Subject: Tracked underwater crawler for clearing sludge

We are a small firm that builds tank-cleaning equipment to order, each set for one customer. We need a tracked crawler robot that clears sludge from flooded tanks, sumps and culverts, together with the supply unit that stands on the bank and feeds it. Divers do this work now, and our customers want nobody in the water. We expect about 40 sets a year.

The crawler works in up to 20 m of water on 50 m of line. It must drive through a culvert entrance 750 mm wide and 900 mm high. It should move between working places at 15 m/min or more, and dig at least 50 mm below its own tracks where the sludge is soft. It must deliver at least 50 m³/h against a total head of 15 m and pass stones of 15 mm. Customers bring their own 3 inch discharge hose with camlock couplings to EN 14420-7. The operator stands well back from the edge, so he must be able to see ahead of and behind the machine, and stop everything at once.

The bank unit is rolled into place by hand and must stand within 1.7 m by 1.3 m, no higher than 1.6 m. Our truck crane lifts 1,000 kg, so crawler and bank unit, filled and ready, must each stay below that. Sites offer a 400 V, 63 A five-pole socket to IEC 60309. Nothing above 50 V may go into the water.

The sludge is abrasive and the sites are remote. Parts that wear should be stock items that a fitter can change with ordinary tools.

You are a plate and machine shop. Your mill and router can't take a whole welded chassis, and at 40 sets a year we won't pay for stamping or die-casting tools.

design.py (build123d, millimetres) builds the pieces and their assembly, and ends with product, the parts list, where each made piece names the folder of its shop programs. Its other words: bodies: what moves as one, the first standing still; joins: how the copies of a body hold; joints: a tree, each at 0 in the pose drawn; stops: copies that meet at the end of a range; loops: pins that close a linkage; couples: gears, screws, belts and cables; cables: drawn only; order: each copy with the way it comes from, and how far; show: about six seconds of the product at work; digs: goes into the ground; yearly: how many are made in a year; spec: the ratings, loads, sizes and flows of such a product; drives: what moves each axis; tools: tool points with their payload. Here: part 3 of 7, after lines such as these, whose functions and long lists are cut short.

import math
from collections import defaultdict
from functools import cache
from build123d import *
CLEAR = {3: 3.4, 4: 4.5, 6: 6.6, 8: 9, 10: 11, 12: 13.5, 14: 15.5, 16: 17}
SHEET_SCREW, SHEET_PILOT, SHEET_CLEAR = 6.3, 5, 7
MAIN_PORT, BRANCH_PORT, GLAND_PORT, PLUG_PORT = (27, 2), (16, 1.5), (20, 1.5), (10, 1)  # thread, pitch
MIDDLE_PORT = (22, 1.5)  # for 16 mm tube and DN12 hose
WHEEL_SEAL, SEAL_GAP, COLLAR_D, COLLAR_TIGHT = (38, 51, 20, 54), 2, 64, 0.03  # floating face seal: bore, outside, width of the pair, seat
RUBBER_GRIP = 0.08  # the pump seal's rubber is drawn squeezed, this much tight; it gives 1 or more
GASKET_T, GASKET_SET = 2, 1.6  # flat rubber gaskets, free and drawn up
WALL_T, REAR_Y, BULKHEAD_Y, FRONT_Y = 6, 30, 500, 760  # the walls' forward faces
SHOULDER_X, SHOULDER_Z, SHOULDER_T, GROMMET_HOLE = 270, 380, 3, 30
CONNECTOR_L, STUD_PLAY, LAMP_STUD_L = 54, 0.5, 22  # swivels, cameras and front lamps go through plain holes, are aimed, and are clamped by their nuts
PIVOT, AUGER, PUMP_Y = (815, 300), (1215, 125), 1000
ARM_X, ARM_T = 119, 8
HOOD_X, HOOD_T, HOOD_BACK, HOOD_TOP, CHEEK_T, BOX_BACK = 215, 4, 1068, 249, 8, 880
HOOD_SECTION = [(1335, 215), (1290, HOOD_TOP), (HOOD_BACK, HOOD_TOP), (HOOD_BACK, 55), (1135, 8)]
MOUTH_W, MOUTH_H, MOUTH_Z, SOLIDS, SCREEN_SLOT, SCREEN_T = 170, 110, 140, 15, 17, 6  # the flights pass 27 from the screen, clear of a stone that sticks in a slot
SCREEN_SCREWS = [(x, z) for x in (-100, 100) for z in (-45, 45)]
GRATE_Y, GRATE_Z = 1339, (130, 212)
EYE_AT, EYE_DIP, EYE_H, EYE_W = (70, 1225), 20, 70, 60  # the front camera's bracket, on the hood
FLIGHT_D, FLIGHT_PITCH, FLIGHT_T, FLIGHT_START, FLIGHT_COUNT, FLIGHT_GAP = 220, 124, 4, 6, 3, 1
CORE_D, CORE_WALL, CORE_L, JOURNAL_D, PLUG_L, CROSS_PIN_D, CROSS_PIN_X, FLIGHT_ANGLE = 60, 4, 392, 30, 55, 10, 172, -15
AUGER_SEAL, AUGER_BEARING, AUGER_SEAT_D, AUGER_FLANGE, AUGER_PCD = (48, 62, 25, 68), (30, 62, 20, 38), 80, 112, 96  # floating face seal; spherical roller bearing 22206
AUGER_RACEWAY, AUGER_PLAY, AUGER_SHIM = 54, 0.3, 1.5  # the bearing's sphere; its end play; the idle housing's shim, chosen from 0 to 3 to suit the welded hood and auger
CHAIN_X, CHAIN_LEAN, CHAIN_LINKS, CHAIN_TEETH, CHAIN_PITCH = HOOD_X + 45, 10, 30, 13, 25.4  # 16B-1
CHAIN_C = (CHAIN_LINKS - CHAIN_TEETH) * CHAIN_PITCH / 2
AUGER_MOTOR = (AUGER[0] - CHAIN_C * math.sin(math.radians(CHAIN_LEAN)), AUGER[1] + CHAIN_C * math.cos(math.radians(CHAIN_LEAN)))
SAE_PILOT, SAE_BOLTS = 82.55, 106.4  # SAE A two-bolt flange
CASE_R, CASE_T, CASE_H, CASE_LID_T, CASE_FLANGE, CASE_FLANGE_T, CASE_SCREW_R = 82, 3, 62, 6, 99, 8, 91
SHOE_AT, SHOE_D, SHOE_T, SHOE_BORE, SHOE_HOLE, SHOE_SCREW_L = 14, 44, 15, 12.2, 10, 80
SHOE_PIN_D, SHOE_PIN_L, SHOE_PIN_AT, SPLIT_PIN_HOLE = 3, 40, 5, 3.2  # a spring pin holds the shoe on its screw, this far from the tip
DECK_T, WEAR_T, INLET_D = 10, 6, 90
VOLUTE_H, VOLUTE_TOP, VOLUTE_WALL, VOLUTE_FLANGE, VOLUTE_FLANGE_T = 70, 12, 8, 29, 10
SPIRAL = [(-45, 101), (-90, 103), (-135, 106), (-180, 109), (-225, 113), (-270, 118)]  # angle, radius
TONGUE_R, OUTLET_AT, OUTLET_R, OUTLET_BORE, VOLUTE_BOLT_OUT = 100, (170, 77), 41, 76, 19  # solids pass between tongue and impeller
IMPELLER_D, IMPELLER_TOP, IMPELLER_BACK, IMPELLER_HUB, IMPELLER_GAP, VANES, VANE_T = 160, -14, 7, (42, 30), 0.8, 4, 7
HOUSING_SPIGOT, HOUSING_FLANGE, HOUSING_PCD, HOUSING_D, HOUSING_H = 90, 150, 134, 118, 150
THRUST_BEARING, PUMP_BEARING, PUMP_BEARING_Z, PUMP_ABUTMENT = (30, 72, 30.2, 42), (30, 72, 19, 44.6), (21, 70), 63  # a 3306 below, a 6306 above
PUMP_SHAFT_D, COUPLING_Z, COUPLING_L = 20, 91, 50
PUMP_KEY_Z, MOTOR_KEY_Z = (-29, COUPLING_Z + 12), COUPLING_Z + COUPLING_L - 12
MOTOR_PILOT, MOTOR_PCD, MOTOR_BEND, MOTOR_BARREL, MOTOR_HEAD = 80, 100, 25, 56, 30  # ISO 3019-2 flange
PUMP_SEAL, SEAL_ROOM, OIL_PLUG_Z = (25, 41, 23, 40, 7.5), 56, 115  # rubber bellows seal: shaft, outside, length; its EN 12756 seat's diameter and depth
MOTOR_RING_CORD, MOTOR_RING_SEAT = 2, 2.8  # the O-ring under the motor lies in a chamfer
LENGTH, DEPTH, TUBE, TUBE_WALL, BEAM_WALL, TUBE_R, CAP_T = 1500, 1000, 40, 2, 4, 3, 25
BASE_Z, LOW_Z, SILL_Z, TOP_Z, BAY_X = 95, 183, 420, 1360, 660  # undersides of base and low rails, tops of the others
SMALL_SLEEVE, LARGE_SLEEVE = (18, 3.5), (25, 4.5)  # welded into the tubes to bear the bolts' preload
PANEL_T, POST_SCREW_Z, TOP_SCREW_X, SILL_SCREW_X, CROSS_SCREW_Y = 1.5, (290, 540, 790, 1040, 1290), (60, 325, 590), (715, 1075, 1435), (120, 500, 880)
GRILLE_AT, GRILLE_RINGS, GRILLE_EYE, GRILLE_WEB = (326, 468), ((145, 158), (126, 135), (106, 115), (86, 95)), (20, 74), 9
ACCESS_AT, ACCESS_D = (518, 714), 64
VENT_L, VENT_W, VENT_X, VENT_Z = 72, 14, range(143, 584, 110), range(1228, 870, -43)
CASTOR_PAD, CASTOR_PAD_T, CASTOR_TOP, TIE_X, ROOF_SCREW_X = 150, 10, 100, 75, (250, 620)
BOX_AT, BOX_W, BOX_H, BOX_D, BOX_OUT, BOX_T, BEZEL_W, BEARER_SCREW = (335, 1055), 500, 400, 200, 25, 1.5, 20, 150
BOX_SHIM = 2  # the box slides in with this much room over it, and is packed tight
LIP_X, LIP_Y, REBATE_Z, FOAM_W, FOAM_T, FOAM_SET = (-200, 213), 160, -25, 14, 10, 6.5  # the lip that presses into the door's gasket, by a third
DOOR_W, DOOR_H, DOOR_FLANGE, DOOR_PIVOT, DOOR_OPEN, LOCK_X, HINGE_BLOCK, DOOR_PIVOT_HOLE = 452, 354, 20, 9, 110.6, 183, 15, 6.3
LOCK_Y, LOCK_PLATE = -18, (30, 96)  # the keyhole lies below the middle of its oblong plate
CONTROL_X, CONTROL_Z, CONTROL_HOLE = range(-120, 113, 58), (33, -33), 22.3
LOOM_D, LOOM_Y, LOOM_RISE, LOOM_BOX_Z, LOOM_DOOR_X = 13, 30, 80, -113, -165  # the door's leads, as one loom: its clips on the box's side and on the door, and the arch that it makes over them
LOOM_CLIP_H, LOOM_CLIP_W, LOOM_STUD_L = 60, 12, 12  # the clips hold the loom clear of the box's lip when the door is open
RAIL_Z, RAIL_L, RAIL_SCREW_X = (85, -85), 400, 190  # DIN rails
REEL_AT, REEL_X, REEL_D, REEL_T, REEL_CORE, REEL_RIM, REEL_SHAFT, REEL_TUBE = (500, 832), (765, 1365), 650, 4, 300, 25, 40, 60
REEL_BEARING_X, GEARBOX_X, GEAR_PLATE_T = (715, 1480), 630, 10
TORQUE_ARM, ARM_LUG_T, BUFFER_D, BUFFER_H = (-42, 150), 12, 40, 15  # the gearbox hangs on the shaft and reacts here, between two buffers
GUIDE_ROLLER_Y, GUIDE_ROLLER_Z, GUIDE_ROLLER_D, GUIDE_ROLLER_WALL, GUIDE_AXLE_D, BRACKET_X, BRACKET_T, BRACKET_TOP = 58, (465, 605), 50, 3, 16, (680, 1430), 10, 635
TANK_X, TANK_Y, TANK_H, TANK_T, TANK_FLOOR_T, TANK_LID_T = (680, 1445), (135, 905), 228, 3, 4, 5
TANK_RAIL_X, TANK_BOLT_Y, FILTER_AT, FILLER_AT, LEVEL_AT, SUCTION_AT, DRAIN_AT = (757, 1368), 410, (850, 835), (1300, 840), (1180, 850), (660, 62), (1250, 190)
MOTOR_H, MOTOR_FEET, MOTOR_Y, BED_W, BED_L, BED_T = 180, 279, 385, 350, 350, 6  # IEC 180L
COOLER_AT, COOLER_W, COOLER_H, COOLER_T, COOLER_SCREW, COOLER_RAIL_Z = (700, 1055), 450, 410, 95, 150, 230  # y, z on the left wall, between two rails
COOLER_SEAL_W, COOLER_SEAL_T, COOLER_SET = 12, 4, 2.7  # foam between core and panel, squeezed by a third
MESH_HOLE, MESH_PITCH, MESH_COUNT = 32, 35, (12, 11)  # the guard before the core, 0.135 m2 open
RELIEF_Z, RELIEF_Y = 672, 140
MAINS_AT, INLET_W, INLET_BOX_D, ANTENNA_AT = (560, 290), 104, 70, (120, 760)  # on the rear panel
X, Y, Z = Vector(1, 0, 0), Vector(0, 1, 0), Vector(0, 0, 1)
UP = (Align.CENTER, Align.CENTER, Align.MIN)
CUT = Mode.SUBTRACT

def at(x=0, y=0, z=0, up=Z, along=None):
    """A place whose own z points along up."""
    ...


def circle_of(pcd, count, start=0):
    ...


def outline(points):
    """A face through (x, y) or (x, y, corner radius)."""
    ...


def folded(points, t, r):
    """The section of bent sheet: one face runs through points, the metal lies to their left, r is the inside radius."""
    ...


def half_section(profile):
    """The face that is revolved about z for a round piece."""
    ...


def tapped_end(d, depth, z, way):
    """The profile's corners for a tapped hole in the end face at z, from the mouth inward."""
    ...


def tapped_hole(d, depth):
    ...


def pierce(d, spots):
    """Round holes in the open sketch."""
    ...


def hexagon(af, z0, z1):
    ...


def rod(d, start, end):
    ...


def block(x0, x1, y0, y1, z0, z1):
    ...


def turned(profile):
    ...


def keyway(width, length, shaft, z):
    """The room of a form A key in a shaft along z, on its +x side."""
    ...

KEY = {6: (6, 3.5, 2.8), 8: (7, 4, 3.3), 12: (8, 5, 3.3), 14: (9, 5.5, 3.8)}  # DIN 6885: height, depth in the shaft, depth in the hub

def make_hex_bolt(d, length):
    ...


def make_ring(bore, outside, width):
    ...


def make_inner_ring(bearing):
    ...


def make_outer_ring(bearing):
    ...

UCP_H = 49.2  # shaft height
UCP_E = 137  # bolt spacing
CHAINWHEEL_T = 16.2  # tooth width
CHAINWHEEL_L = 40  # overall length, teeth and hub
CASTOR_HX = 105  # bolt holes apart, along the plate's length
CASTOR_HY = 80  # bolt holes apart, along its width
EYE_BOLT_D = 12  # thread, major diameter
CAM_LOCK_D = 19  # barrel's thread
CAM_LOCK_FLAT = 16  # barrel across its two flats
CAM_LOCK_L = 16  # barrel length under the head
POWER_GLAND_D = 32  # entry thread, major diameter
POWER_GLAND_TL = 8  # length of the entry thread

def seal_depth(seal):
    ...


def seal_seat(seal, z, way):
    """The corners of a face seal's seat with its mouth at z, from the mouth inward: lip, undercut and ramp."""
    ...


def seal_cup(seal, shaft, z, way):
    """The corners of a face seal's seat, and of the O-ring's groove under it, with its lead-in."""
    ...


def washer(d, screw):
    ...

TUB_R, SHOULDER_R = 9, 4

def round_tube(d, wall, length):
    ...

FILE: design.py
@cache
def make_hood():
    with BuildPart() as hood:
        with BuildSketch(Plane.YZ):
            add(folded(HOOD_SECTION, HOOD_T, 5))
        extrude(amount=HOOD_X, both=True)
        with BuildSketch(Plane.XZ.offset(-HOOD_BACK - HOOD_T)):
            with Locations((0, MOUTH_Z)):
                RectangleRounded(MOUTH_W, MOUTH_H, 12)
                with Locations(*SCREEN_SCREWS):
                    Circle(CLEAR[6] / 2)
        extrude(amount=HOOD_T, mode=CUT)
    return hood.part


@cache
def make_screen():
    with BuildPart() as screen:
        with BuildSketch():
            RectangleRounded(MOUTH_W + 56, MOUTH_H + 16, 6)
            with GridLocations(SCREEN_SLOT + 5, 54, 7, 2):
                RectangleRounded(SCREEN_SLOT, 48, 3, mode=CUT)
            pierce(CLEAR[6], SCREEN_SCREWS)
        extrude(amount=SCREEN_T)
    return screen.part


@cache
def make_grate():
    with BuildPart() as grate:
        with BuildSketch():
            Rectangle(2 * HOOD_X, GRATE_Z[1] - GRATE_Z[0])
            with GridLocations(38, 0, 11, 1):
                SlotOverall(58, 26, rotation=90, mode=CUT)
        extrude(amount=HOOD_T)
    return grate.part


CHAIN_WAY = Vector(*polar(1, 90 + CHAIN_LEAN))  # from the auger to its motor, in (y, z)
CHEEK_FRONT = [(HOOD_BACK - 10, 48, 15), (1125, 3, 15), (1285, 3, 60), (GRATE_Y + 10, 75, 60), (GRATE_Y + 10, 290, 25)]
HEAD_CHEEK = [*CHEEK_FRONT, (1290, 290, 20), (1260, HOOD_TOP, 20), (HOOD_BACK - 10, HOOD_TOP, 8)]
AUGER_BOLTS = circle_of(AUGER_PCD, 4, 45)
CASE_HALF = CHAIN_C / 2  # from the case's middle to the centre of each end
CASE_SCREWS = [(s * (CASE_HALF + x), y) for s in (-1, 1) for x, y in (polar(CASE_SCREW_R, a) for a in (-90, -30, 30, 90))] + [(x * CASE_HALF / 3, y * CASE_SCREW_R) for x in (-1, 1) for y in (-1, 1)]


def on_chain(distance, start=AUGER, ahead=0):
    return start[0] + CHAIN_WAY.X * distance + CHAIN_WAY.Y * ahead, start[1] + CHAIN_WAY.Y * distance - CHAIN_WAY.X * ahead


AUGER_HOLES = [on_chain(x, ahead=y) for x, y in AUGER_BOLTS]


def bearing_holes():
    """The seat that centres a bearing housing, and its screws. The cheeks are welded on a mandrel through both seats."""
    pierce(AUGER_SEAT_D, [AUGER])
    pierce(8, AUGER_HOLES)


def make_drive_cheek():
    with BuildPart() as cheek:
        with BuildSketch():
            add(outline(HEAD_CHEEK))
            with Locations(on_chain(CASE_HALF)):
                SlotCenterToCenter(CHAIN_C, 2 * CASE_FLANGE + 2, rotation=90 + CHAIN_LEAN)
            bearing_holes()
            pierce(SAE_PILOT + 0.45, [AUGER_MOTOR])
            pierce(CLEAR[12], [on_chain(s * SAE_BOLTS / 2, AUGER_MOTOR) for s in (-1, 1)])
            pierce(6, [on_chain(CASE_HALF + x, ahead=y) for x, y in CASE_SCREWS])
        extrude(amount=CHEEK_T)
    return cheek.part


def make_idle_cheek():
    with BuildPart() as cheek:
        with BuildSketch():
            add(outline(HEAD_CHEEK))
            bearing_holes()
        extrude(amount=CHEEK_T)
    return cheek.part


AUGER_BEARING_Z = seal_depth(AUGER_SEAL) + 1  # from the cheek's inner face
AUGER_SHOULDER, AUGER_HOUSING_HOLE = AUGER_BEARING_Z + AUGER_BEARING[2] + AUGER_PLAY, 54
OPEN_HOUSING_L, BLIND_HOUSING_L, AUGER_HOUSING_FLOOR, AUGER_HOUSING_POCKET = 36, 38, 35, 40


def auger_housing(blind):
    """A cup with the standing half of the face seal and a self-aligning bearing behind it, whose outer ring slides in an H7 seat.
    The idle one is shut, packed with grease and set on a shim; the other shares the chain's oil."""
    seat, spigot, hole = AUGER_BEARING[1] + 0.02, AUGER_SEAT_D - 0.05, AUGER_HOUSING_HOLE
    length, under = (BLIND_HOUSING_L, CHEEK_T + AUGER_SHIM) if blind else (OPEN_HOUSING_L, CHEEK_T)
    floor, pocket = AUGER_HOUSING_FLOOR, AUGER_HOUSING_POCKET
    end = [(0, length), (0, floor), (pocket, floor), (pocket, floor - 0.5), (hole, floor - 0.5)] if blind else [(hole, length)]
    return [(spigot, 0, 0.5), (spigot, under), (AUGER_FLANGE, under), (AUGER_FLANGE, 2 * CHEEK_T, 1), (76, 2 * CHEEK_T), (76, length, 1), *end,
            (hole, AUGER_SHOULDER), (seat, AUGER_SHOULDER), (seat, seal_depth(AUGER_SEAL), 0.5), *seal_seat(AUGER_SEAL, 0, 1)[::-1]]


def flanged_cup(blind):
    with BuildPart() as housing:
        revolve(half_section(auger_housing(blind)), Axis.Z)
        add([rod(CLEAR[8], (*p, CHEEK_T), (*p, 2 * CHEEK_T)) for p in AUGER_BOLTS], mode=CUT)
    return housing.part


def make_sphered_outer_ring():
    with BuildPart() as ring:
        add(make_outer_ring(AUGER_BEARING))
        with Locations((0, 0, AUGER_BEARING[2] / 2)):
            Sphere(AUGER_RACEWAY / 2, mode=CUT)
    return ring.part


def make_sphered_inner_ring():
    width = AUGER_BEARING[2]
    with BuildPart() as ring:
        with Locations((0, 0, width / 2)):
            Sphere(AUGER_RACEWAY / 2 - 0.05)
            Cylinder(AUGER_RACEWAY, width - 2, mode=Mode.INTERSECT)
        Cylinder(AUGER_BEARING[0] / 2 + 1, width, align=UP, mode=CUT)
        add(make_inner_ring(AUGER_BEARING))
    return ring.part


def make_housing_shim():
    with BuildPart() as shim:
        with BuildSketch():
            Circle(AUGER_FLANGE / 2)
            Circle(AUGER_SEAT_D / 2 + 0.5, mode=CUT)
            pierce(CLEAR[8], AUGER_BOLTS)
        extrude(amount=AUGER_SHIM)
    return shim.part


def make_flange_bearing_housing():
    return flanged_cup(False)


def make_blind_bearing_housing():
    return flanged_cup(True)


EYE_SEAT = at(0, *polar(EYE_H, 90 - EYE_DIP), up=(0, *polar(1, -EYE_DIP)), along=-X)  # on the bracket: the camera looks ahead and down, over the grate


def make_camera_bracket():
    with BuildPart() as bracket:
        with BuildSketch(Plane.YZ):
            add(folded([(-40, 0), (0, 0), polar(EYE_H + 25, 90 - EYE_DIP)], WALL_T, TUB_R))
        extrude(amount=EYE_W / 2, both=True)
        add(EYE_SEAT * rod(GLAND_PORT[0] + STUD_PLAY, (0, 0, 0), (0, 0, -WALL_T)), mode=CUT)
    return bracket.part


def make_auger_tube():
    with BuildPart() as tube:
        with BuildSketch():
            Circle(CORE_D / 2)
            Circle(CORE_D / 2 - CORE_WALL, mode=CUT)
        extrude(amount=CORE_L / 2, both=True)
        add([rod(CROSS_PIN_D, (0, -CORE_D, s * CROSS_PIN_X), (0, CORE_D, s * CROSS_PIN_X)) for s in (-1, 1)], mode=CUT)
    return tube.part


def helicoid(section, hand, turns, start):
    """A face in the xz plane, screwed along z at the flights' pitch."""
    path = Edge.make_helix(FLIGHT_PITCH, FLIGHT_PITCH * turns, CORE_D / 2, lefthand=hand < 0)
    return Pos(0, 0, FLIGHT_PITCH * start) * Rot(0, 0, 360 * start * hand) * Solid.sweep(section, Wire([path]), is_frenet=True)


def flight_face(side, inner=CORE_D / 2 + 0.2, outer=FLIGHT_D / 2):
    """The upper or lower face of the flight in an axial section: its metal is equally thick square to the helix."""
    radii = [inner + (outer - inner) * (k / 6) ** 1.5 for k in range(7)]
    return Edge.make_spline([Vector(r, 0, side * FLIGHT_T / 2 * math.hypot(1, FLIGHT_PITCH / (2 * math.pi * r))) for r in radii])


def flight(hand):
    low, high = flight_face(-1), flight_face(1)
    section = Face(Wire([low, Edge.make_line(low @ 1, high @ 1), high, Edge.make_line(high @ 0, low @ 0)]))
    with BuildPart() as piece:  # half a turn, less the gap for the butt weld
        add(helicoid(section, hand, (180 - FLIGHT_GAP) / 360, FLIGHT_GAP / 720))
    return piece.part


@cache
def make_right_flight():
    return flight(1)


@cache
def make_left_flight():
    return flight(-1)


PLUG_D, CHAIN_BORE = CORE_D - 2 * CORE_WALL - 0.4, 25
CROSS_PIN_IN = CORE_L / 2 - CROSS_PIN_X  # from the tube's end
PLUG_END = HOOD_X - SEAL_GAP - CORE_L / 2  # the plug's flange carries the turning half of the face seal; face, seat and bore are turned true after all welding
PLUG_CUP = seal_cup(AUGER_SEAL, JOURNAL_D, PLUG_END, -1)
AUGER_PLUG = [(JOURNAL_D + 0.05, -PLUG_L), (PLUG_D, -PLUG_L, 1), (PLUG_D, 0), (78, 0, 1), (78, PLUG_END, 1), *PLUG_CUP, (JOURNAL_D + 0.05, PLUG_CUP[-1][1], 0.3)]
STUB_COLLAR = (PLUG_END - seal_depth(AUGER_SEAL), HOOD_X + AUGER_BEARING_Z - CORE_L / 2)
STUB = [(0, -PLUG_L), (JOURNAL_D, -PLUG_L, 1.5), (JOURNAL_D, STUB_COLLAR[0]), (37, STUB_COLLAR[0]), (37, STUB_COLLAR[1]), (JOURNAL_D + 0.01, STUB_COLLAR[1])]
SPROCKET_FACE = CHAIN_X - CORE_L / 2 - CHAINWHEEL_T / 2  # along a stub, from the tube's end
DRIVE_STUB = [*STUB, (JOURNAL_D + 0.01, SPROCKET_FACE, 0.5), (CHAIN_BORE - 0.02, SPROCKET_FACE), (CHAIN_BORE - 0.02, SPROCKET_FACE + CHAINWHEEL_L, 0.8), (0, SPROCKET_FACE + CHAINWHEEL_L)]
IDLE_STUB = [*STUB, (JOURNAL_D + 0.01, STUB_COLLAR[1] + AUGER_BEARING[2], 1), (0, STUB_COLLAR[1] + AUGER_BEARING[2])]
STUB_KEY = (8, 32, CHAIN_BORE, SPROCKET_FACE + CHAINWHEEL_L / 2)  # width, length, shaft, place


def cross_drilled(profile, key=None):
    with BuildPart() as piece:
        revolve(half_section(profile), Axis.Z)
        add(rod(CROSS_PIN_D, (0, -CORE_D, -CROSS_PIN_IN), (0, CORE_D, -CROSS_PIN_IN)), mode=CUT)
        if key:
            add(keyway(*key), mode=CUT)
    return piece.part


@cache
def make_auger_plug():
    return cross_drilled(AUGER_PLUG)


@cache
def make_drive_stub():
    return cross_drilled(DRIVE_STUB, STUB_KEY)


@cache
def make_idle_stub():
    return cross_drilled(IDLE_STUB)


@cache
def make_spring_pin(d, length):
    with BuildPart() as pin:  # ISO 8752, as it sits in its hole
        revolve(half_section([(0.6 * d, -length), (d, -length, d / 10), (d, 0, d / 10), (0.6 * d, 0)]), Axis.Z)
        add(block(0, d, -d / 20, d / 20, -length, 0), mode=CUT)
    return pin.part


ORBITAL_SHAFT = CHAIN_X - HOOD_X + CHAINWHEEL_T / 2
ORBITAL_KEY = (8, 32, CHAIN_BORE, ORBITAL_SHAFT - CHAINWHEEL_L / 2)


@cache
def make_auger_motor_case():
    with BuildPart() as case:
        revolve(half_section([(0, -150), (88, -150, 5), (88, -118), (92, -118), (92, -92), (80, -92), (80, -14), (SAE_PILOT, -14), (SAE_PILOT, 6), (CHAIN_BORE + 0.1, 6), (CHAIN_BORE + 0.1, -60), (0, -60)]), Axis.Z)
        with BuildSketch(Plane.XY.offset(-14)):
            add(outline([(-SAE_BOLTS / 2 - 22, 0, 12), (0, -58, 44), (SAE_BOLTS / 2 + 22, 0, 12), (0, 58, 44)]))
            Circle(20, mode=CUT)
        extrude(amount=14)
        add([block(20, 50, -30, 30, -88, -30), *(rod(20, (50, 0, z), (66, 0, z)) for z in (-74, -44))])  # ports, with cross-port relief
        add([rod(12, (s * SAE_BOLTS / 2, 0, -14), (s * SAE_BOLTS / 2, 0, 0)) for s in (-1, 1)], mode=CUT)
    return case.part


@cache
def make_auger_motor_shaft():
    with BuildPart() as shaft:
        revolve(half_section([(0, -59.9), (CHAIN_BORE, -59.9), (CHAIN_BORE, ORBITAL_SHAFT, 0.8), (0, ORBITAL_SHAFT)]), Axis.Z)
        add(keyway(*ORBITAL_KEY), mode=CUT)
    return shaft.part


CASE_PLUG_AT, BAND_Z = 70, GASKET_SET + CASE_FLANGE_T  # the band stands on the flange
SHOE_Z = CHAIN_X - HOOD_X - CHEEK_T  # the chain's middle, from the cheek
SHOE = [(0, 0), (SHOE_D - 10, 0), (SHOE_D, 3), (SHOE_D, SHOE_T, 1), (SHOE_BORE, SHOE_T), (SHOE_BORE, SHOE_T - SHOE_HOLE), (0, SHOE_T - SHOE_HOLE)]


SHOE_PIN_Z = SHOE_T - SHOE_HOLE + SHOE_PIN_AT
CASE_PLUG = at(CASE_PLUG_AT, CASE_R, CASE_H / 2, up=Y)  # on a band: the filler on the upper one, the level plug on the lower
CASE_DRAIN = Pos(CASE_HALF, 0, CASE_H / 2) * Rot(0, 0, CHAIN_LEAN) * at(CASE_R, up=X)  # on the lower band: the case's lowest point when the head is down


@cache
def plain_band():
    with BuildPart() as band:
        with BuildSketch():
            add(folded([(0, -CASE_R), (CASE_HALF + CASE_R, -CASE_R), (CASE_HALF + CASE_R, CASE_R), (0, CASE_R)], CASE_T, CASE_R - CASE_T))
        extrude(amount=CASE_H)
        add(CASE_PLUG * rod(PLUG_PORT[0], (0, 0, 0), (0, 0, -8)), mode=CUT)
    return band.part


@cache
def make_case_band():
    with BuildPart() as band:
        add(plain_band())
        add(CASE_DRAIN * rod(PLUG_PORT[0], (0, 0, 1), (0, 0, -8)), mode=CUT)
    return band.part


def make_tensioner_band():
    with BuildPart() as band:
        add(plain_band())
        add(rod(CLEAR[12], (SHOE_AT, CASE_R - 8, SHOE_Z - BAND_Z), (SHOE_AT, CASE_R, SHOE_Z - BAND_Z)), mode=CUT)
    return band.part


def make_chain_shoe():
    with BuildPart() as shoe:  # its screw pushes the slack strand in by up to 40, which takes up 2% of wear
        revolve(half_section(SHOE), Axis.Z)
        add(rod(SHOE_PIN_D, (0, -SHOE_D, SHOE_PIN_Z), (0, SHOE_D, SHOE_PIN_Z)), mode=CUT)
    return shoe.part


def make_tensioner_screw():
    z = SHOE_PIN_AT - SHOE_SCREW_L
    with BuildPart() as screw:  # with the split pin hole of DIN 962, form S
        add(make_hex_bolt(12, SHOE_SCREW_L))
        add(rod(SPLIT_PIN_HOLE, (0, -12, z), (0, 12, z)), mode=CUT)
    return screw.part


def case_ring(t):
    with BuildPart() as ring:
        with BuildSketch():
            SlotCenterToCenter(2 * CASE_HALF, 2 * CASE_FLANGE)
            SlotCenterToCenter(2 * CASE_HALF, 2 * (CASE_R - CASE_T), mode=CUT)
            pierce(CLEAR[6], CASE_SCREWS)
        extrude(amount=t)
    return ring.part


def make_case_flange():
    return case_ring(CASE_FLANGE_T)


def make_case_gasket():
    return case_ring(GASKET_T)


@cache
def make_case_lid():
    with BuildPart() as cover:
        with BuildSketch():
            SlotCenterToCenter(2 * CASE_HALF, 2 * CASE_R)
        extrude(amount=CASE_LID_T)
    return cover.part


@cache
def make_grease_cap():
    with BuildPart() as cap:
        add([rod(PLUG_PORT[0], (0, 0, -5), (0, 0, 0)), hexagon(17, 0, 5), rod(24, (0, 0, 5), (0, 0, 16))])
    return cap.part


# ================================================================ slurry pump
def spiral(grow):
    """The volute's room seen from above, grown all round; the impeller turns clockwise."""
    (x, y), r = OUTLET_AT, OUTLET_R + grow
    tongue = Vector(math.sqrt((TONGUE_R + grow) ** 2 - (y - r) ** 2), y - r)
    spots = [tongue, *(Vector(*polar(radius + grow, angle)) for angle, radius in SPIRAL)]
    edges = [Edge.make_three_point_arc(*spots[k:k + 3]) for k in (0, 2, 4)]
    edges += [Edge.make_line(spots[-1], (x, y + r)), Edge.make_three_point_arc((x, y + r), (x + r, y), (x, y - r)), Edge.make_line((x, y - r), tongue)]
    face = -Face(Wire(edges))
    return face.fillet_2d(5, [min(face.vertices(), key=lambda v: (Vector(v) - tongue).length)])


VOLUTE_BOLTS = [polar(radius + VOLUTE_BOLT_OUT, angle) for angle, radius in SPIRAL] + [(OUTLET_AT[0] + u * (OUTLET_R + VOLUTE_BOLT_OUT), OUTLET_AT[1] + v * (OUTLET_R + VOLUTE_BOLT_OUT)) for u, v in ((1, 0), (-0.6, 1), (-0.4, -1))]
HOUSING_BOLTS, MOTOR_BOLTS = circle_of(HOUSING_PCD, 4), circle_of(MOTOR_PCD, 4, 45)

@cache
def make_pump_deck():
    back = BOX_BACK - 16 - PUMP_Y
    with BuildPart() as deck:
        with BuildSketch():
            add(spiral(VOLUTE_FLANGE + 1))
            add(outline([(-ARM_X - ARM_T, back), (ARM_X + ARM_T, back), (ARM_X + ARM_T, 110), (-ARM_X - ARM_T, 110)]))
            pierce(INLET_D, [(0, 0)])
            pierce(8, VOLUTE_BOLTS)
        extrude(amount=DECK_T)
    return deck.part


@cache
def make_wear_plate():
    with BuildPart() as plate:
        with BuildSketch():
            add(spiral(VOLUTE_FLANGE))
            pierce(INLET_D, [(0, 0)])
            pierce(CLEAR[8], VOLUTE_BOLTS)
        extrude(amount=WEAR_T)
    return plate.part


def volute_casting(stock=0):
    """The volute as cast, with stock on the two faces and in the bore."""
    with BuildPart() as volute:
        extrude(Pos(0, 0, -VOLUTE_H - stock) * spiral(VOLUTE_FLANGE), amount=VOLUTE_FLANGE_T + stock)
        extrude(Pos(0, 0, -VOLUTE_H) * spiral(VOLUTE_WALL), amount=VOLUTE_H + stock)
        extrude(Pos(0, 0, -VOLUTE_H - stock) * spiral(0), amount=VOLUTE_H - VOLUTE_TOP + stock, mode=CUT)
        ledge, roof = (volute.faces().filter_by(Plane.XY).filter_by_position(Axis.Z, z - 0.1, z + 0.1)[0] for z in (VOLUTE_FLANGE_T - VOLUTE_H, -VOLUTE_TOP))
        fillet(ledge.inner_wires()[0].edges() + roof.edges(), 2)
        add([rod(HOUSING_SPIGOT - 2 * stock, (0, 0, -VOLUTE_TOP), (0, 0, stock)), rod(OUTLET_BORE, (*OUTLET_AT, -VOLUTE_TOP - 1), (*OUTLET_AT, stock))], mode=CUT)
    return volute.part


@cache
def make_volute():
    with BuildPart() as volute:
        add(volute_casting())
        add([rod(CLEAR[8], (*p, -VOLUTE_H), (*p, VOLUTE_FLANGE_T - VOLUTE_H)) for p in VOLUTE_BOLTS] + [rod(8, (*p, -VOLUTE_TOP), (*p, 0)) for p in HOUSING_BOLTS], mode=CUT)
    return volute.part


@cache
def make_outlet():
    return turned([(OUTLET_BORE, 0), (89, 0), (89, 22), (98, 22), (98, 32), (91.5, 32), (91.5, 44), (82, 49), (82, 55), (91.5, 60), (91.5, 76, 2), (OUTLET_BORE, 76)])  # EN 14420-7, DN 80


IMPELLER_DEPTH = VOLUTE_H + IMPELLER_TOP - IMPELLER_GAP


def impeller_casting(stock=0):
    spine = Edge.make_three_point_arc(polar(30, 0), polar(57, 62), polar(IMPELLER_D / 2 - 4.5, 108))
    with BuildPart() as impeller:
        add([rod(IMPELLER_D, (0, 0, stock), (0, 0, -IMPELLER_BACK)), rod(IMPELLER_HUB[0], (0, 0, 0), (0, 0, -IMPELLER_HUB[1] - stock))])
        with BuildSketch(mode=Mode.PRIVATE) as vane:
            SlotArc(spine, VANE_T)
        with BuildSketch():
            with PolarLocations(0, VANES):
                add(vane.sketch)
        extrude(amount=-IMPELLER_DEPTH)
        floor = impeller.faces().filter_by(Plane.XY).filter_by_position(Axis.Z, -IMPELLER_BACK - 0.1, 0.1 - IMPELLER_BACK)[0]
        fillet([edge for wire in floor.inner_wires() for edge in wire.edges()], 0.8)
    return impeller.part


def keyed_bore(shaft, width):
    return [rod(shaft, (0, 0, -200), (0, 0, 200)), block(0, shaft / 2 + KEY[width][2], -width / 2, width / 2, -200, 200)]


@cache
def make_impeller():
    with BuildPart() as impeller:
        add(impeller_casting())
        add(keyed_bore(PUMP_SHAFT_D, 6), mode=CUT)
    return impeller.part


SEAT_TOP, SHAFT_FOOT, SEAL_FACE = PUMP_BEARING_Z[1] + PUMP_BEARING[2], IMPELLER_TOP - IMPELLER_HUB[1] + 1, IMPELLER_TOP + PUMP_SEAL[2]
PUMP_SEAT, PUMP_JOURNAL, SEAL_BACK, THROAT_D = PUMP_BEARING[1] + 0.01, PUMP_BEARING[0] + 0.01, SEAL_FACE + PUMP_SEAL[4], 32
RETAINER_L = HOUSING_H - 6.2 - SEAT_TOP  # from the upper bearing to the motor's pilot
# the room above the seal is an oil chamber: it oils faces and bearings, and water at its plug tells of a worn seal
HOUSING = [(SEAL_ROOM, 1 - VOLUTE_TOP, 1), (HOUSING_SPIGOT - 0.1, 1 - VOLUTE_TOP, 1), (HOUSING_SPIGOT - 0.1, 0), (HOUSING_FLANGE, 0), (HOUSING_FLANGE, 12, 1), (HOUSING_D, 12), (HOUSING_D, HOUSING_H, 1), (MOTOR_PILOT, HOUSING_H, MOTOR_RING_SEAT),
           (MOTOR_PILOT, SEAT_TOP + 8), (PUMP_SEAT, SEAT_TOP + 8, 0.5), (PUMP_SEAT, PUMP_BEARING_Z[0]), (PUMP_ABUTMENT, PUMP_BEARING_Z[0]), (PUMP_ABUTMENT, PUMP_BEARING_Z[0] - 2), (THROAT_D, PUMP_BEARING_Z[0] - 2),
           (THROAT_D, SEAL_BACK), (PUMP_SEAL[3], SEAL_BACK), (PUMP_SEAL[3], SEAL_FACE, 1), (SEAL_ROOM, SEAL_FACE)]
# the lower bearing takes 1.3 kN across and the impeller's 1.35 kN along: 29000 h at the duty point, 7000 h with the outlet shut
SHAFT_COLLAR = (PUMP_BEARING_Z[0] + THRUST_BEARING[2], PUMP_BEARING_Z[1])
RETAINER, DISTANCE_RING = ([(PUMP_ABUTMENT, 0), (PUMP_SEAT - 0.11, 0, 0.5), (PUMP_SEAT - 0.11, length, 0.5), (PUMP_ABUTMENT, length)] for length in (RETAINER_L, SHAFT_COLLAR[1] - SHAFT_COLLAR[0]))
PUMP_SHAFT = [*tapped_end(8, 18, SHAFT_FOOT, 1)[::-1], (PUMP_SHAFT_D - 0.02, SHAFT_FOOT, 0.5), (PUMP_SHAFT_D - 0.02, IMPELLER_TOP), (PUMP_SEAL[0], IMPELLER_TOP, 0.5), (PUMP_SEAL[0], PUMP_BEARING_Z[0] - 1),
              (PUMP_JOURNAL, PUMP_BEARING_Z[0] - 1, 0.8), (PUMP_JOURNAL, SHAFT_COLLAR[0]), (37, SHAFT_COLLAR[0]), (37, SHAFT_COLLAR[1]),
              (PUMP_JOURNAL, SHAFT_COLLAR[1]), (PUMP_JOURNAL, COUPLING_Z, 0.8), (PUMP_SHAFT_D - 0.02, COUPLING_Z), (PUMP_SHAFT_D - 0.02, COUPLING_Z + 24, 0.5), (0, COUPLING_Z + 24)]
COUPLING = [(PUMP_SHAFT_D, 0, 0.5), (40, 0, 1), (40, COUPLING_L, 1), (PUMP_SHAFT_D, COUPLING_L, 0.5)]
PUMP_KEYS = [(6, 20, PUMP_SHAFT_D, z) for z in PUMP_KEY_Z]


@cache
def make_bearing_housing():
    with BuildPart() as housing:
        revolve(half_section(HOUSING), Axis.Z)
        add([rod(CLEAR[8], (*p, 0), (*p, 12)) for p in HOUSING_BOLTS] + [Pos(*p, HOUSING_H) * tapped_hole(8, 18) for p in MOTOR_BOLTS], mode=CUT)
        add(rod(PLUG_PORT[0], (0, 0, OIL_PLUG_Z), (HOUSING_D, 0, OIL_PLUG_Z)), mode=CUT)
    return housing.part


def make_face_seal_seat():
    bore, _, _, outside, depth = PUMP_SEAL
    return turned([(bore + 2, 0), (outside + RUBBER_GRIP, 0), (outside + RUBBER_GRIP, depth, 0.5), (bore + 2, depth)])


def make_face_seal_rotor():
    bore, outside, length, *_ = PUMP_SEAL  # it stands on the impeller's back
    return turned([(bore - RUBBER_GRIP, -length), (outside, -length), (outside, 3 - length), (outside - 3, 3 - length), (outside - 3, -7), (outside, -7), (outside, -2), (bore + 9, -2), (bore + 9, -0.05), (bore + 2, -0.05), (bore + 2, -10), (bore - RUBBER_GRIP, -10)])


def make_bearing_retainer():
    with BuildPart() as tube:
        revolve(half_section(RETAINER), Axis.Z)
        add(rod(8, (-PUMP_SEAT, 0, OIL_PLUG_Z - SEAT_TOP), (PUMP_SEAT, 0, OIL_PLUG_Z - SEAT_TOP)), mode=CUT)  # lets the oil in
    return tube.part


def make_distance_ring():
    return turned(DISTANCE_RING)


@cache
def make_impeller_washer():
    return washer(32, 8)


@cache
def make_pump_shaft():
    with BuildPart() as shaft:
        revolve(half_section(PUMP_SHAFT), Axis.Z)
        add([keyway(*key) for key in PUMP_KEYS], mode=CUT)
    return shaft.part


@cache
def make_coupling():
    with BuildPart() as coupling:
        revolve(half_section(COUPLING), Axis.Z)
        add(keyed_bore(PUMP_SHAFT_D, 6), mode=CUT)
    return coupling.part


MOTOR_NECK = Pos(0, 0, 62) * Rot(0, MOTOR_BEND, 0)  # in the pump's motor: the bent barrel's axis
MOTOR_PORTS = [MOTOR_NECK * Pos(0, y, MOTOR_BARREL + MOTOR_HEAD + 16) * Rot(0, 0, 205) for y in (22, -22)]  # the nipples' tips; their hose ends point to the left and a little back
MOTOR_DRAIN = MOTOR_NECK * at(50, 0, MOTOR_BARREL + MOTOR_HEAD / 2, up=X)


@cache
def make_pump_motor_case():
    with BuildPart() as case:  # bent-axis piston motor
        revolve(half_section([(0, 62), (0, 40), (26.1, 40), (26.1, -6), (MOTOR_PILOT - 0.05, -6), (MOTOR_PILOT - 0.05, 0), (82, 0), (82, 62)]), Axis.Z)
        with BuildSketch():
            RectangleRounded(96, 96, 14)
            Circle(20, mode=CUT)
            pierce(CLEAR[8], MOTOR_BOLTS)
        extrude(amount=14)
        with Locations((0, 0, 62)):
            Sphere(43, arc_size1=-25)
        add([MOTOR_NECK * rod(78, (0, 0, 0), (0, 0, MOTOR_BARREL)), MOTOR_NECK * block(-36, 36, -42, 42, MOTOR_BARREL, MOTOR_BARREL + MOTOR_HEAD)])
        add(rod(26.1, (0, 0, 0), (0, 0, 40)), mode=CUT)
        add([MOTOR_DRAIN * rod(16, (0, 0, 0), (0, 0, -18)), *(port * rod(MIDDLE_PORT[0], (0, 0, 0), (0, 0, -18)) for port in MOTOR_PORTS)])
    return case.part


@cache
def make_pump_motor_shaft():
    end = COUPLING_Z + 26 - HOUSING_H
    with BuildPart() as shaft:
        revolve(half_section([(0, end), (PUMP_SHAFT_D - 0.02, end, 0.5), (PUMP_SHAFT_D - 0.02, COUPLING_Z + COUPLING_L + 0.3 - HOUSING_H), (26, COUPLING_Z + COUPLING_L + 0.3 - HOUSING_H), (26, 39.9), (0, 39.9)]), Axis.Z)
        add(keyway(6, 20, PUMP_SHAFT_D, MOTOR_KEY_Z - HOUSING_H), mode=CUT)
    return shaft.part


# ================================================================ station: frame
RAIL_X, RAIL_Y, MID = LENGTH - 2 * TUBE, DEPTH - 2 * TUBE, TUBE / 2  # lengths between the posts; a tube's middle
POST_L, BEARER_L = TOP_Z - CAP_T - BASE_Z, BAY_X - 2 * TUBE
REEL_SEAT = REEL_AT[1] - UCP_H


def frame_tube(length, screws=(), side_screws=(), bolts=(), side_bolts=(), wall=TUBE_WALL):
    """Square tube along z. Pilot holes for screws in the -y and the -x wall; (place, diameter) of holes right through, along y and x."""
    with BuildPart() as tube:
        with BuildSketch():
            RectangleRounded(TUBE, TUBE, wall + TUBE_R - TUBE_WALL)
            RectangleRounded(TUBE - 2 * wall, TUBE - 2 * wall, TUBE_R - TUBE_WALL, mode=CUT)
        extrude(amount=length)
        holes = [rod(SHEET_PILOT, (0, 0, z), (0, -TUBE, z)) for z in screws] + [rod(SHEET_PILOT, (0, 0, z), (-TUBE, 0, z)) for z in side_screws]
        holes += [rod(d, (0, -TUBE, z), (0, TUBE, z)) for z, d in bolts] + [rod(d, (-TUBE, 0, z), (TUBE, 0, z)) for z, d in side_bolts]
        if holes:
            add(holes, mode=CUT)
    return tube.part


@cache
def make_left_post():
    heights = [z - BASE_Z for z in POST_SCREW_Z]
    return frame_tube(POST_L, heights, heights)


@cache
def make_right_post():
    heights = [POST_SCREW_Z[0] - BASE_Z]
    return frame_tube(POST_L, heights, heights)


@cache
def make_middle_post():
    return frame_tube(TOP_Z - 2 * TUBE - LOW_Z, [z - LOW_Z - TUBE for z in POST_SCREW_Z[1:]])


@cache
def make_long_rail():
    return frame_tube(RAIL_X)


@cache
def make_top_rail():
    return frame_tube(RAIL_X, [x - TUBE for x in TOP_SCREW_X], side_bolts=[(x - TUBE, SHEET_PILOT) for x in ROOF_SCREW_X])


@cache
def make_sill_rail():
    return frame_tube(LENGTH - TUBE - BAY_X, [x - BAY_X for x in SILL_SCREW_X])


@cache
def make_cross_rail():
    return frame_tube(RAIL_Y)


@cache
def make_panel_rail():
    return frame_tube(RAIL_Y, [y - TUBE for y in CROSS_SCREW_Y])


@cache
def make_cooler_rail():
    return frame_tube(RAIL_Y, bolts=[(COOLER_AT[0] - TUBE + s * COOLER_SCREW, SHEET_PILOT) for s in (-1, 1)])  # the cooler is screwed to one side, the panel to the other


@cache
def make_tank_rail():
    return frame_tube(RAIL_Y, bolts=[(sum(TANK_Y) / 2 - TUBE + s * TANK_BOLT_Y, SMALL_SLEEVE[0]) for s in (-1, 1)])


@cache
def make_reel_beam():
    return frame_tube(RAIL_Y, bolts=[(RAIL_Y / 2 + s * UCP_E / 2, LARGE_SLEEVE[0]) for s in (-1, 1)], side_bolts=[(RAIL_Y / 2, LARGE_SLEEVE[0])], wall=BEAM_WALL)


@cache
def make_gear_beam():
    return frame_tube(RAIL_Y, wall=BEAM_WALL)


@cache
def make_small_sleeve():
    return round_tube(*SMALL_SLEEVE, TUBE)


@cache
def make_large_sleeve():
    return round_tube(*LARGE_SLEEVE, TUBE)


@cache
def make_bearer():
    return frame_tube(BEARER_L, [BEARER_L / 2 + s * BEARER_SCREW for s in (-1, 1)])


@cache
def make_frame_stub():
    return frame_tube(LOW_Z - BASE_Z - TUBE)


@cache
def make_post_cap():
    with BuildPart() as cap:
        with BuildSketch():
            RectangleRounded(TUBE, TUBE, TUBE_R)
            Circle(EYE_BOLT_D / 2, mode=CUT)
        extrude(amount=CAP_T)
    return cap.part


CASTOR_HOLES = [(x * CASTOR_HX / 2, y * CASTOR_HY / 2) for x in (-1, 1) for y in (-1, 1)]


@cache
def make_castor_pad():
    with BuildPart() as plate:
        with BuildSketch():
            RectangleRounded(CASTOR_PAD, CASTOR_PAD, 4)
            pierce(CLEAR[10], CASTOR_HOLES)
        extrude(amount=CASTOR_PAD_T)
    return plate.part


@cache
def make_tie_lug():
    with BuildPart() as piece:  # lies on the rear base rail; the ground anchor's chain is shackled to it
        with BuildSketch():
            add(outline([(-30, 3, 3), (30, 3, 3), (30, TUBE + 45, 25), (-30, TUBE + 45, 25)]))
            pierce(18, [(0, TUBE + 22)])
        extrude(amount=CASTOR_PAD_T)
    return piece.part


MOTOR_HOLES = [(x * MOTOR_FEET / 2, y * MOTOR_FEET / 2) for x in (-1, 1) for y in (-1, 1)]
BED_H = GRILLE_AT[1] - MOTOR_H - LOW_Z - TUBE


@cache
def make_motor_bed():
    with BuildPart() as bed:
        with BuildSketch(Plane.XZ):
            add(folded([(BED_W / 2, -BED_H), (BED_W / 2, 0), (-BED_W / 2, 0), (-BED_W / 2, -BED_H)], BED_T, 8))
        extrude(amount=BED_L / 2, both=True)
        add([rod(CLEAR[12], (*p, -BED_T), (*p, 0)) for p in MOTOR_HOLES], mode=CUT)
    return bed.part


@cache
def make_gear_plate():
    bearing = REEL_BEARING_X[0] - GEARBOX_X
    with BuildPart() as plate:
        with BuildSketch():
            add(outline([(-62, -110, 8), (bearing + 28, -110, 8), (bearing + 28, 110, 8), (30, 110, 8), (30, TORQUE_ARM[1] + 40, 8), (-62, TORQUE_ARM[1] + 40, 8)]))
            pierce(CLEAR[10], [TORQUE_ARM])
            pierce(CLEAR[14], [(bearing, s * UCP_E / 2) for s in (-1, 1)])
        extrude(amount=GEAR_PLATE_T)
    return plate.part


RELIEF_BOLTS = [(-35, 0), (35, 0)]


@cache
def make_relief_shelf():
    post = BAY_X - TUBE - ACCESS_AT[0]
    with BuildPart() as shelf:
        with BuildSketch():
            add(outline([(post, 3 - RELIEF_Y), (post, 55, 30), (-60, 55, 8), (-60, -55, 8), (post - 60, 3 - RELIEF_Y, 8)]))
            pierce(CLEAR[8], RELIEF_BOLTS)
        extrude(amount=BED_T)
    return shelf.part


@cache
def make_roller_bracket():
    with BuildPart() as bracket:
        with BuildSketch():
            add(outline([(4, SILL_Z), (TUBE + 20, SILL_Z), (GUIDE_ROLLER_Y + 28, SILL_Z + 25, 10), (GUIDE_ROLLER_Y + 28, BRACKET_TOP), (20, BRACKET_TOP), (4, BRACKET_TOP - 80, 30)]))
            pierce(CLEAR[8], [(GUIDE_ROLLER_Y, z) for z in GUIDE_ROLLER_Z])
        extrude(amount=BRACKET_T)
    return bracket.part


@cache
def make_bracket_cap():
    reach, back = BRACKET_X[0] + BRACKET_T + 17 - BAY_X, GUIDE_ROLLER_Y + 34
    with BuildPart() as cap:  # ties the bracket's head to two faces of the post, so that the sill takes no bending from the tether
        with BuildSketch():
            add(outline([(0, 4), (reach, 12, 4), (reach, back, 4), (0, back, 12), (4 - TUBE, TUBE + 16, 8), (4 - TUBE, TUBE), (0, TUBE)]))
        extrude(amount=BED_T)
    return cap.part


GUIDE_AXLE_L, ROLLER_COLLAR = BRACKET_X[1] - BRACKET_X[0] - BRACKET_T, 9.5
ROLLER_BUSH = [(GUIDE_AXLE_D + 0.3, -30, 0.5), (GUIDE_ROLLER_D - 2 * GUIDE_ROLLER_WALL + 0.1, -30, 1.5), (GUIDE_ROLLER_D - 2 * GUIDE_ROLLER_WALL + 0.1, 0), (GUIDE_ROLLER_D, 0), (GUIDE_ROLLER_D, ROLLER_COLLAR, 2), (GUIDE_AXLE_D + 0.3, ROLLER_COLLAR, 0.5)]
GUIDE_ROLLER_L = GUIDE_AXLE_L - 2 * ROLLER_COLLAR - 1


@cache
def make_guide_roller():
    return round_tube(GUIDE_ROLLER_D, GUIDE_ROLLER_WALL, GUIDE_ROLLER_L)


@cache
def make_roller_bush():
    return turned(ROLLER_BUSH)


@cache
def make_guide_axle():
    with BuildPart() as bar:
        Cylinder(GUIDE_AXLE_D / 2, GUIDE_AXLE_L)
        add([at(0, 0, s * GUIDE_AXLE_L / 2, up=Z * s) * tapped_hole(8, 16) for s in (-1, 1)], mode=CUT)
    return bar.part


# ================================================================ station: panels
FACE_OUTLINE = [(0, LOW_Z, 2), (LENGTH, LOW_Z, 2), (LENGTH, SILL_Z, 2), (BAY_X, SILL_Z, 2), (BAY_X, TOP_Z, 2), (0, TOP_Z, 2)]
FACE_SCREWS = [*((MID, z) for z in POST_SCREW_Z), *((BAY_X - MID, z) for z in POST_SCREW_Z[1:]), *((x, TOP_Z - MID) for x in TOP_SCREW_X), *((x, SILL_Z - MID) for x in SILL_SCREW_X), (LENGTH - MID, POST_SCREW_Z[0])]
COOLER_BOLTS = [(x * COOLER_SCREW, y * COOLER_RAIL_Z) for x in (-1, 1) for y in (-1, 1)]
LEFT_SCREWS = [*((y, z) for y in (MID, DEPTH - MID) for z in POST_SCREW_Z), *((COOLER_AT[0] + y, COOLER_AT[1] + z) for y, z in COOLER_BOLTS)]
RIGHT_SCREWS = [*((y, POST_SCREW_Z[0]) for y in (MID, DEPTH - MID)), *((y, SILL_Z - MID) for y in CROSS_SCREW_Y)]
ROOF_SCREWS = [*((MID, y) for y in CROSS_SCREW_Y), *((x, y) for x in ROOF_SCREW_X for y in (MID, DEPTH - MID))]


INLET_SCREWS = [(x, y) for x in (-42, 42) for y in (-42, 42)]


def grille_ring(inner, outer, count):
    with BuildSketch(mode=Mode.PRIVATE) as ring:
        Circle(outer)
        Circle(inner, mode=CUT)
        with PolarLocations(0, count // 2, 0, 180):
            Rectangle(2 * outer + 2, GRILLE_WEB, mode=CUT)
    return ring.sketch


@cache
def make_front_panel():
    with BuildPart() as panel:
        with BuildSketch():
            add(outline(FACE_OUTLINE))
            with Locations(BOX_AT):
                Rectangle(BOX_W + 2, BOX_H + 2, mode=CUT)
            with Locations(GRILLE_AT):
                for ring, count in ((GRILLE_RINGS[0], 8), *((ring, 4) for ring in GRILLE_RINGS[1:]), (GRILLE_EYE, 8)):
                    add(grille_ring(*ring, count), mode=CUT)
            pierce(ACCESS_D, [ACCESS_AT])
            pierce(SHEET_CLEAR, FACE_SCREWS)
        extrude(amount=PANEL_T)
    return panel.part


@cache
def make_rear_panel():
    with BuildPart() as panel:
        with BuildSketch():
            add(outline(FACE_OUTLINE))
            with Locations(*[(x - 5, z) for x in VENT_X for z in VENT_Z]):
                SlotOverall(VENT_L, VENT_W, mode=CUT)
            with Locations(MAINS_AT):
                Circle(30, mode=CUT)
                pierce(5.3, INLET_SCREWS)
            pierce(GLAND_PORT[0] + 0.5, [ANTENNA_AT])
            pierce(SHEET_CLEAR, FACE_SCREWS)
        extrude(amount=PANEL_T)
    return panel.part


def end_panel(top, screws, mesh=False):
    with BuildPart() as panel:
        with BuildSketch():
            add(outline([(0, LOW_Z, 2), (DEPTH, LOW_Z, 2), (DEPTH, top, 2), (0, top, 2)]))
            pierce(SHEET_CLEAR, screws)
            if mesh:
                with Locations(COOLER_AT):
                    with GridLocations(MESH_PITCH, MESH_PITCH, *MESH_COUNT):
                        RectangleRounded(MESH_HOLE, MESH_HOLE, 2, mode=CUT)
        extrude(amount=PANEL_T)
    return panel.part


@cache
def make_left_panel():
    return end_panel(TOP_Z, LEFT_SCREWS, mesh=True)


def make_cooler_seal():
    with BuildPart() as seal:  # closed-cell EPDM foam: all the air that passes the core leaves the station
        with BuildSketch():
            RectangleRounded(COOLER_W, COOLER_H, 4)
            RectangleRounded(COOLER_W - 2 * COOLER_SEAL_W, COOLER_H - 2 * COOLER_SEAL_W, 2, mode=CUT)
        extrude(amount=-COOLER_SEAL_T)
    return seal.part


@cache
def make_right_panel():
    return end_panel(SILL_Z, RIGHT_SCREWS)


@cache
def make_roof():
    notch, ear = TUBE + 2, BAY_X - 9
    with BuildPart() as roof:
        with BuildSketch():
            add(outline([(notch, 0), (ear, 0, 2), (ear, DEPTH, 2), (notch, DEPTH), (notch, DEPTH - notch, 2), (0, DEPTH - notch), (0, notch), (notch, notch, 2)]))
            pierce(SHEET_CLEAR, ROOF_SCREWS)
        extrude(amount=PANEL_T)
        with BuildSketch(Plane.XZ.offset(-DEPTH / 2)):  # a lip stiffens the free edge
            add(folded([(BAY_X, -25), (BAY_X, PANEL_T), (ear, PANEL_T)], PANEL_T, 1.5))
        extrude(amount=DEPTH / 2 - notch, both=True)
    return roof.part


# ================================================================ station: control box (x right, y up, z out of its face)
DOOR_HINGE = (DOOR_PIVOT - DOOR_W / 2, -DOOR_PIVOT)  # x, z
BOX_SCREWS = [(TUBE + BEARER_L / 2 + s * BEARER_SCREW - BOX_AT[0], -BOX_OUT - MID) for s in (-1, 1)]  # x, z
BOX_WAYS = [(-120, -130), (0, -130)]  # glands for mains and motor; x and z
SMALL_WAYS = {"valves": (120, -130), "fan": (85, -130), "level": (50, -130), "filter": (50, -168), "antenna": (85, -168), "tether": (-60, -165), "earth": (-178, -130)}  # a gland for each lead
GUTTER_DRAINS = [(x, REBATE_Z / 2) for x in (-150, 150)]


@cache
def make_box_shell():
    with BuildPart() as shell:
        with BuildSketch(Plane.XZ):
            add(folded([(-BOX_W / 2, -BOX_T), (-BOX_W / 2, -BOX_D), (BOX_W / 2, -BOX_D), (BOX_W / 2, -BOX_T)], BOX_T, 1.5))
        extrude(amount=BOX_H / 2 - BOX_T, both=True)
        add([rod(3.8, (x, y, -BOX_D), (x, y, BOX_T - BOX_D)) for x in (-RAIL_SCREW_X, RAIL_SCREW_X) for y in RAIL_Z], mode=CUT)
    return shell.part


def box_end(ways):
    with BuildPart() as end:
        with BuildSketch():
            add(outline([(-BOX_W / 2, -BOX_T), (-BOX_W / 2, -BOX_D, 2 * BOX_T), (BOX_W / 2, -BOX_D, 2 * BOX_T), (BOX_W / 2, -BOX_T)]))
            pierce(SHEET_CLEAR, BOX_SCREWS)
            pierce(CLEAR[6], [DOOR_HINGE])
            if ways:
                pierce(POWER_GLAND_D + 0.5, ways)
                pierce(GLAND_PORT[0] + 0.5, SMALL_WAYS.values())
                pierce(6, GUTTER_DRAINS)
        extrude(amount=BOX_T)
    return end.part


@cache
def make_box_roof():
    return box_end([])


@cache
def make_box_floor():
    return box_end(BOX_WAYS)


@cache
def make_box_bezel():
    with BuildPart() as bezel:
        with BuildSketch():
            RectangleRounded(BOX_W, BOX_H, 1)
            RectangleRounded(BOX_W - 2 * BEZEL_W, BOX_H - 2 * BEZEL_W, 1, mode=CUT)
        extrude(amount=-BOX_T)
    return bezel.part


LIP_MID, LIP_W, LIP_H = sum(LIP_X) / 2, LIP_X[1] - LIP_X[0], -REBATE_Z - BOX_T - FOAM_SET


def make_box_rebate():
    with BuildPart() as frame:  # seal-welded into the box behind the door; with the lip it forms a gutter
        with BuildSketch():
            Rectangle(BOX_W - 2 * BOX_T, BOX_H - 2 * BOX_T)
            with Locations((LIP_MID, 0)):
                RectangleRounded(LIP_W - 2 * BOX_T, 2 * (LIP_Y - BOX_T), 3, mode=CUT)
        extrude(amount=-BOX_T)
    return frame.part


def make_box_lip():
    with BuildPart() as lip:  # half of it
        with BuildSketch():
            add(folded([(0, -LIP_Y), (LIP_W / 2, -LIP_Y), (LIP_W / 2, LIP_Y), (0, LIP_Y)], BOX_T, 3))
        extrude(amount=LIP_H)
    return lip.part


def make_door_gasket():
    with BuildPart() as gasket:  # closed-cell EPDM foam
        with BuildSketch():
            RectangleRounded(LIP_W - BOX_T + FOAM_W, 2 * LIP_Y - BOX_T + FOAM_W, 10)
            RectangleRounded(LIP_W - BOX_T - FOAM_W, 2 * LIP_Y - BOX_T - FOAM_W, 2, mode=CUT)
        extrude(amount=-FOAM_T)
    return gasket.part


def make_box_shim():
    with BuildPart() as shim:
        with BuildSketch():
            RectangleRounded(2 * BEARER_SCREW + 40, 30, 3)
            pierce(SHEET_CLEAR, [(-BEARER_SCREW, 0), (BEARER_SCREW, 0)])
        extrude(amount=BOX_SHIM)
    return shim.part


CONTROLS = [(x, y) for y in CONTROL_Z for x in CONTROL_X]


@cache
def make_door():
    with BuildPart() as door:
        with BuildSketch(Plane.YZ):
            add(folded([(DOOR_H / 2, -DOOR_FLANGE), (DOOR_H / 2, 0), (-DOOR_H / 2, 0), (-DOOR_H / 2, -DOOR_FLANGE)], BOX_T, 1.5))
        extrude(amount=DOOR_W / 2, both=True)
        with BuildSketch():
            with Locations(*CONTROLS):
                Circle(CONTROL_HOLE / 2)
        extrude(amount=-BOX_T, mode=CUT)
        with BuildSketch():
            with Locations((LOCK_X, LOCK_Y)):
                Circle(CAM_LOCK_D / 2 + 0.15)
                Rectangle(2 * CAM_LOCK_D, CAM_LOCK_FLAT + 0.3, mode=Mode.INTERSECT)
        extrude(amount=-BOX_T, mode=CUT)
        add(rod(DOOR_PIVOT_HOLE, (DOOR_HINGE[0], -BOX_H, DOOR_HINGE[1]), (DOOR_HINGE[0], BOX_H, DOOR_HINGE[1])), mode=CUT)
    return door.part


HINGE_BLOCK_L = (BOX_H - DOOR_H) / 2 - BOX_T - 0.6


@cache
def make_hinge_block():
    with BuildPart() as piece:
        Box(HINGE_BLOCK, HINGE_BLOCK, HINGE_BLOCK_L, align=UP)
        Cylinder(3, 3 * HINGE_BLOCK_L, mode=CUT)
    return piece.part


@cache
def make_latch_block():
    near, lip, foam = LOCK_X + 15, LIP_X[1] - BOX_T, -BOX_T - FOAM_T - 0.5
    with BuildPart() as piece:  # the door shuts on its front and the lock's cam goes behind it
        with BuildSketch():
            add(outline([(near, -BOX_T, 1), (near, -CAM_LOCK_L, 2), (lip, -CAM_LOCK_L), (lip, foam), (near + 6, foam), (near + 6, -BOX_T, 1)]))
        extrude(amount=BRACKET_T)
    return piece.part


@cache
def make_control_body():
    with BuildPart() as body:  # a 22 mm control's bezel, legend holder, barrel and contact block
        add([rod(30, (0, 0, 0), (0, 0, 9)), block(-15, 15, 8, 29, 0, 2), rod(22, (0, 0, -14), (0, 0, 0)), block(-7, 7, -8, 8, -52, -14)])
    return body.part


@cache
def make_control_nut():
    return make_ring(22, 29, 5)


@cache
def make_control_cap(d, high):
    return turned([(0, 9), (d, 9), (d, 9 + high, 2), (0, 9 + high)])


@cache
def make_selector_knob():
    with BuildPart() as knob:
        add([rod(26, (0, 0, 9), (0, 0, 13)), block(-3.5, 3.5, -14, 14, 13, 26)])
    return knob.part


@cache
def make_din_rail():
    with BuildPart() as rail:  # EN 60715, 35 x 7.5
        with BuildSketch(Plane.YZ):
            add(folded([(-17.5, 6.5), (-13.5, 6.5), (-13.5, 0), (13.5, 0), (13.5, 6.5), (17.5, 6.5)], 1, 0.5))
        extrude(amount=RAIL_L / 2, both=True)
        add([rod(5.3, (x, 0, 0), (x, 0, 1)) for x in (-RAIL_SCREW_X, RAIL_SCREW_X)], mode=CUT)
    return rail.part


# width, height, depth, poles
RAIL_UNITS = {"Breaker": (72, 90, 75, 4), "Phase relay": (23, 90, 90, 2), "Contactor": (55, 140, 110, 3), "Control breaker": (36, 90, 75, 2), "Fuse module": (18, 100, 110, 2), "Power supply": (86, 125, 125, 6), "Terminal row": (120, 56, 48, 20), "Safety relay": (23, 100, 110, 2), "Controller": (125, 90, 60, 20), "Radio receiver": (90, 110, 60, 6), "Video transmitter": (36, 90, 60, 4)}


@cache
def make_rail_unit(width, height, depth, poles):
    with BuildPart() as unit:  # switchgear that clips on the rail
        add([block(-width / 2, width / 2, -height / 2, height / 2, 3, 0.7 * depth), block(-width / 2, width / 2, -height / 4, height / 4, 3, depth)])
        add([block(-width, width, -16.8, 16.8, 0, 7.5), block(-width, width, -17.5, 17.5, 6.5, 7.5)], mode=CUT)
        with Locations((0, 0, 0.7 * depth)):
            with GridLocations(width / poles, 0.78 * height, poles, 2):
                Cylinder(min(3, 0.35 * width / poles), 10, mode=CUT)  # terminal screws
    return unit.part


@cache
def make_loom_stud():
    return turned([(0, 0), (7.5, 0), (7.5, 1), (6, 1), (6, LOOM_STUD_L, 0.6), (0, LOOM_STUD_L)])  # ISO 13918 PT


@cache
def make_loom_clip():
    start, end = ((0, s * LOOM_CLIP_W / 2, LOOM_CLIP_H) for s in (-1, 1))
    with BuildPart() as clip:  # its ring is drawn latched
        add([hexagon(17, 0, LOOM_STUD_L + 4), rod(10, (0, 0, 0), (0, 0, LOOM_CLIP_H)), rod(LOOM_D + 5, start, end)])
        add([rod(8, (0, 0, 0), (0, 0, 2)), rod(6, (0, 0, 0), (0, 0, LOOM_STUD_L + 2)), rod(LOOM_D, start, end)], mode=CUT)
    return clip.part


@cache
def make_grommet(t):
    lip = GROMMET_HOLE + 2.5
    return turned([(22, -2), (lip, -2), (lip, 0), (GROMMET_HOLE, 0), (GROMMET_HOLE, t), (lip, t), (lip, t + 2), (22, t + 2)])


@cache
def make_mains_inlet():
    with BuildPart() as inlet:  # IEC 60309
        with BuildSketch():
            RectangleRounded(INLET_W, INLET_W, 8)
            pierce(5.3, INLET_SCREWS)
        extrude(amount=6)
        revolve(half_section([(0, -34), (56, -34, 3), (56, 0), (78, 0), (78, 80), (70, 80), (70, 14), (0, 14)]), Axis.Z)
        add([rod(8, (*p, 14), (*p, 62)) for p in circle_of(36, 5, 90)])
    return inlet.part


def make_inlet_box():
    with BuildPart() as box:  # shuts the inlet's terminals in, behind the panel
        with BuildSketch():
            RectangleRounded(INLET_W, INLET_W, 8)
        extrude(amount=-INLET_BOX_D)
        with BuildSketch():
            RectangleRounded(INLET_W - 8, INLET_W - 8, 4)
            with Locations(*INLET_SCREWS):
                Rectangle(14, 14, mode=CUT)
        extrude(amount=POWER_GLAND_TL - INLET_BOX_D, mode=CUT)
        add([rod(POWER_GLAND_D, (0, 0, 0), (0, 0, -INLET_BOX_D)), *(rod(3.8, (*p, 0), (*p, -16)) for p in INLET_SCREWS)], mode=CUT)
    return box.part
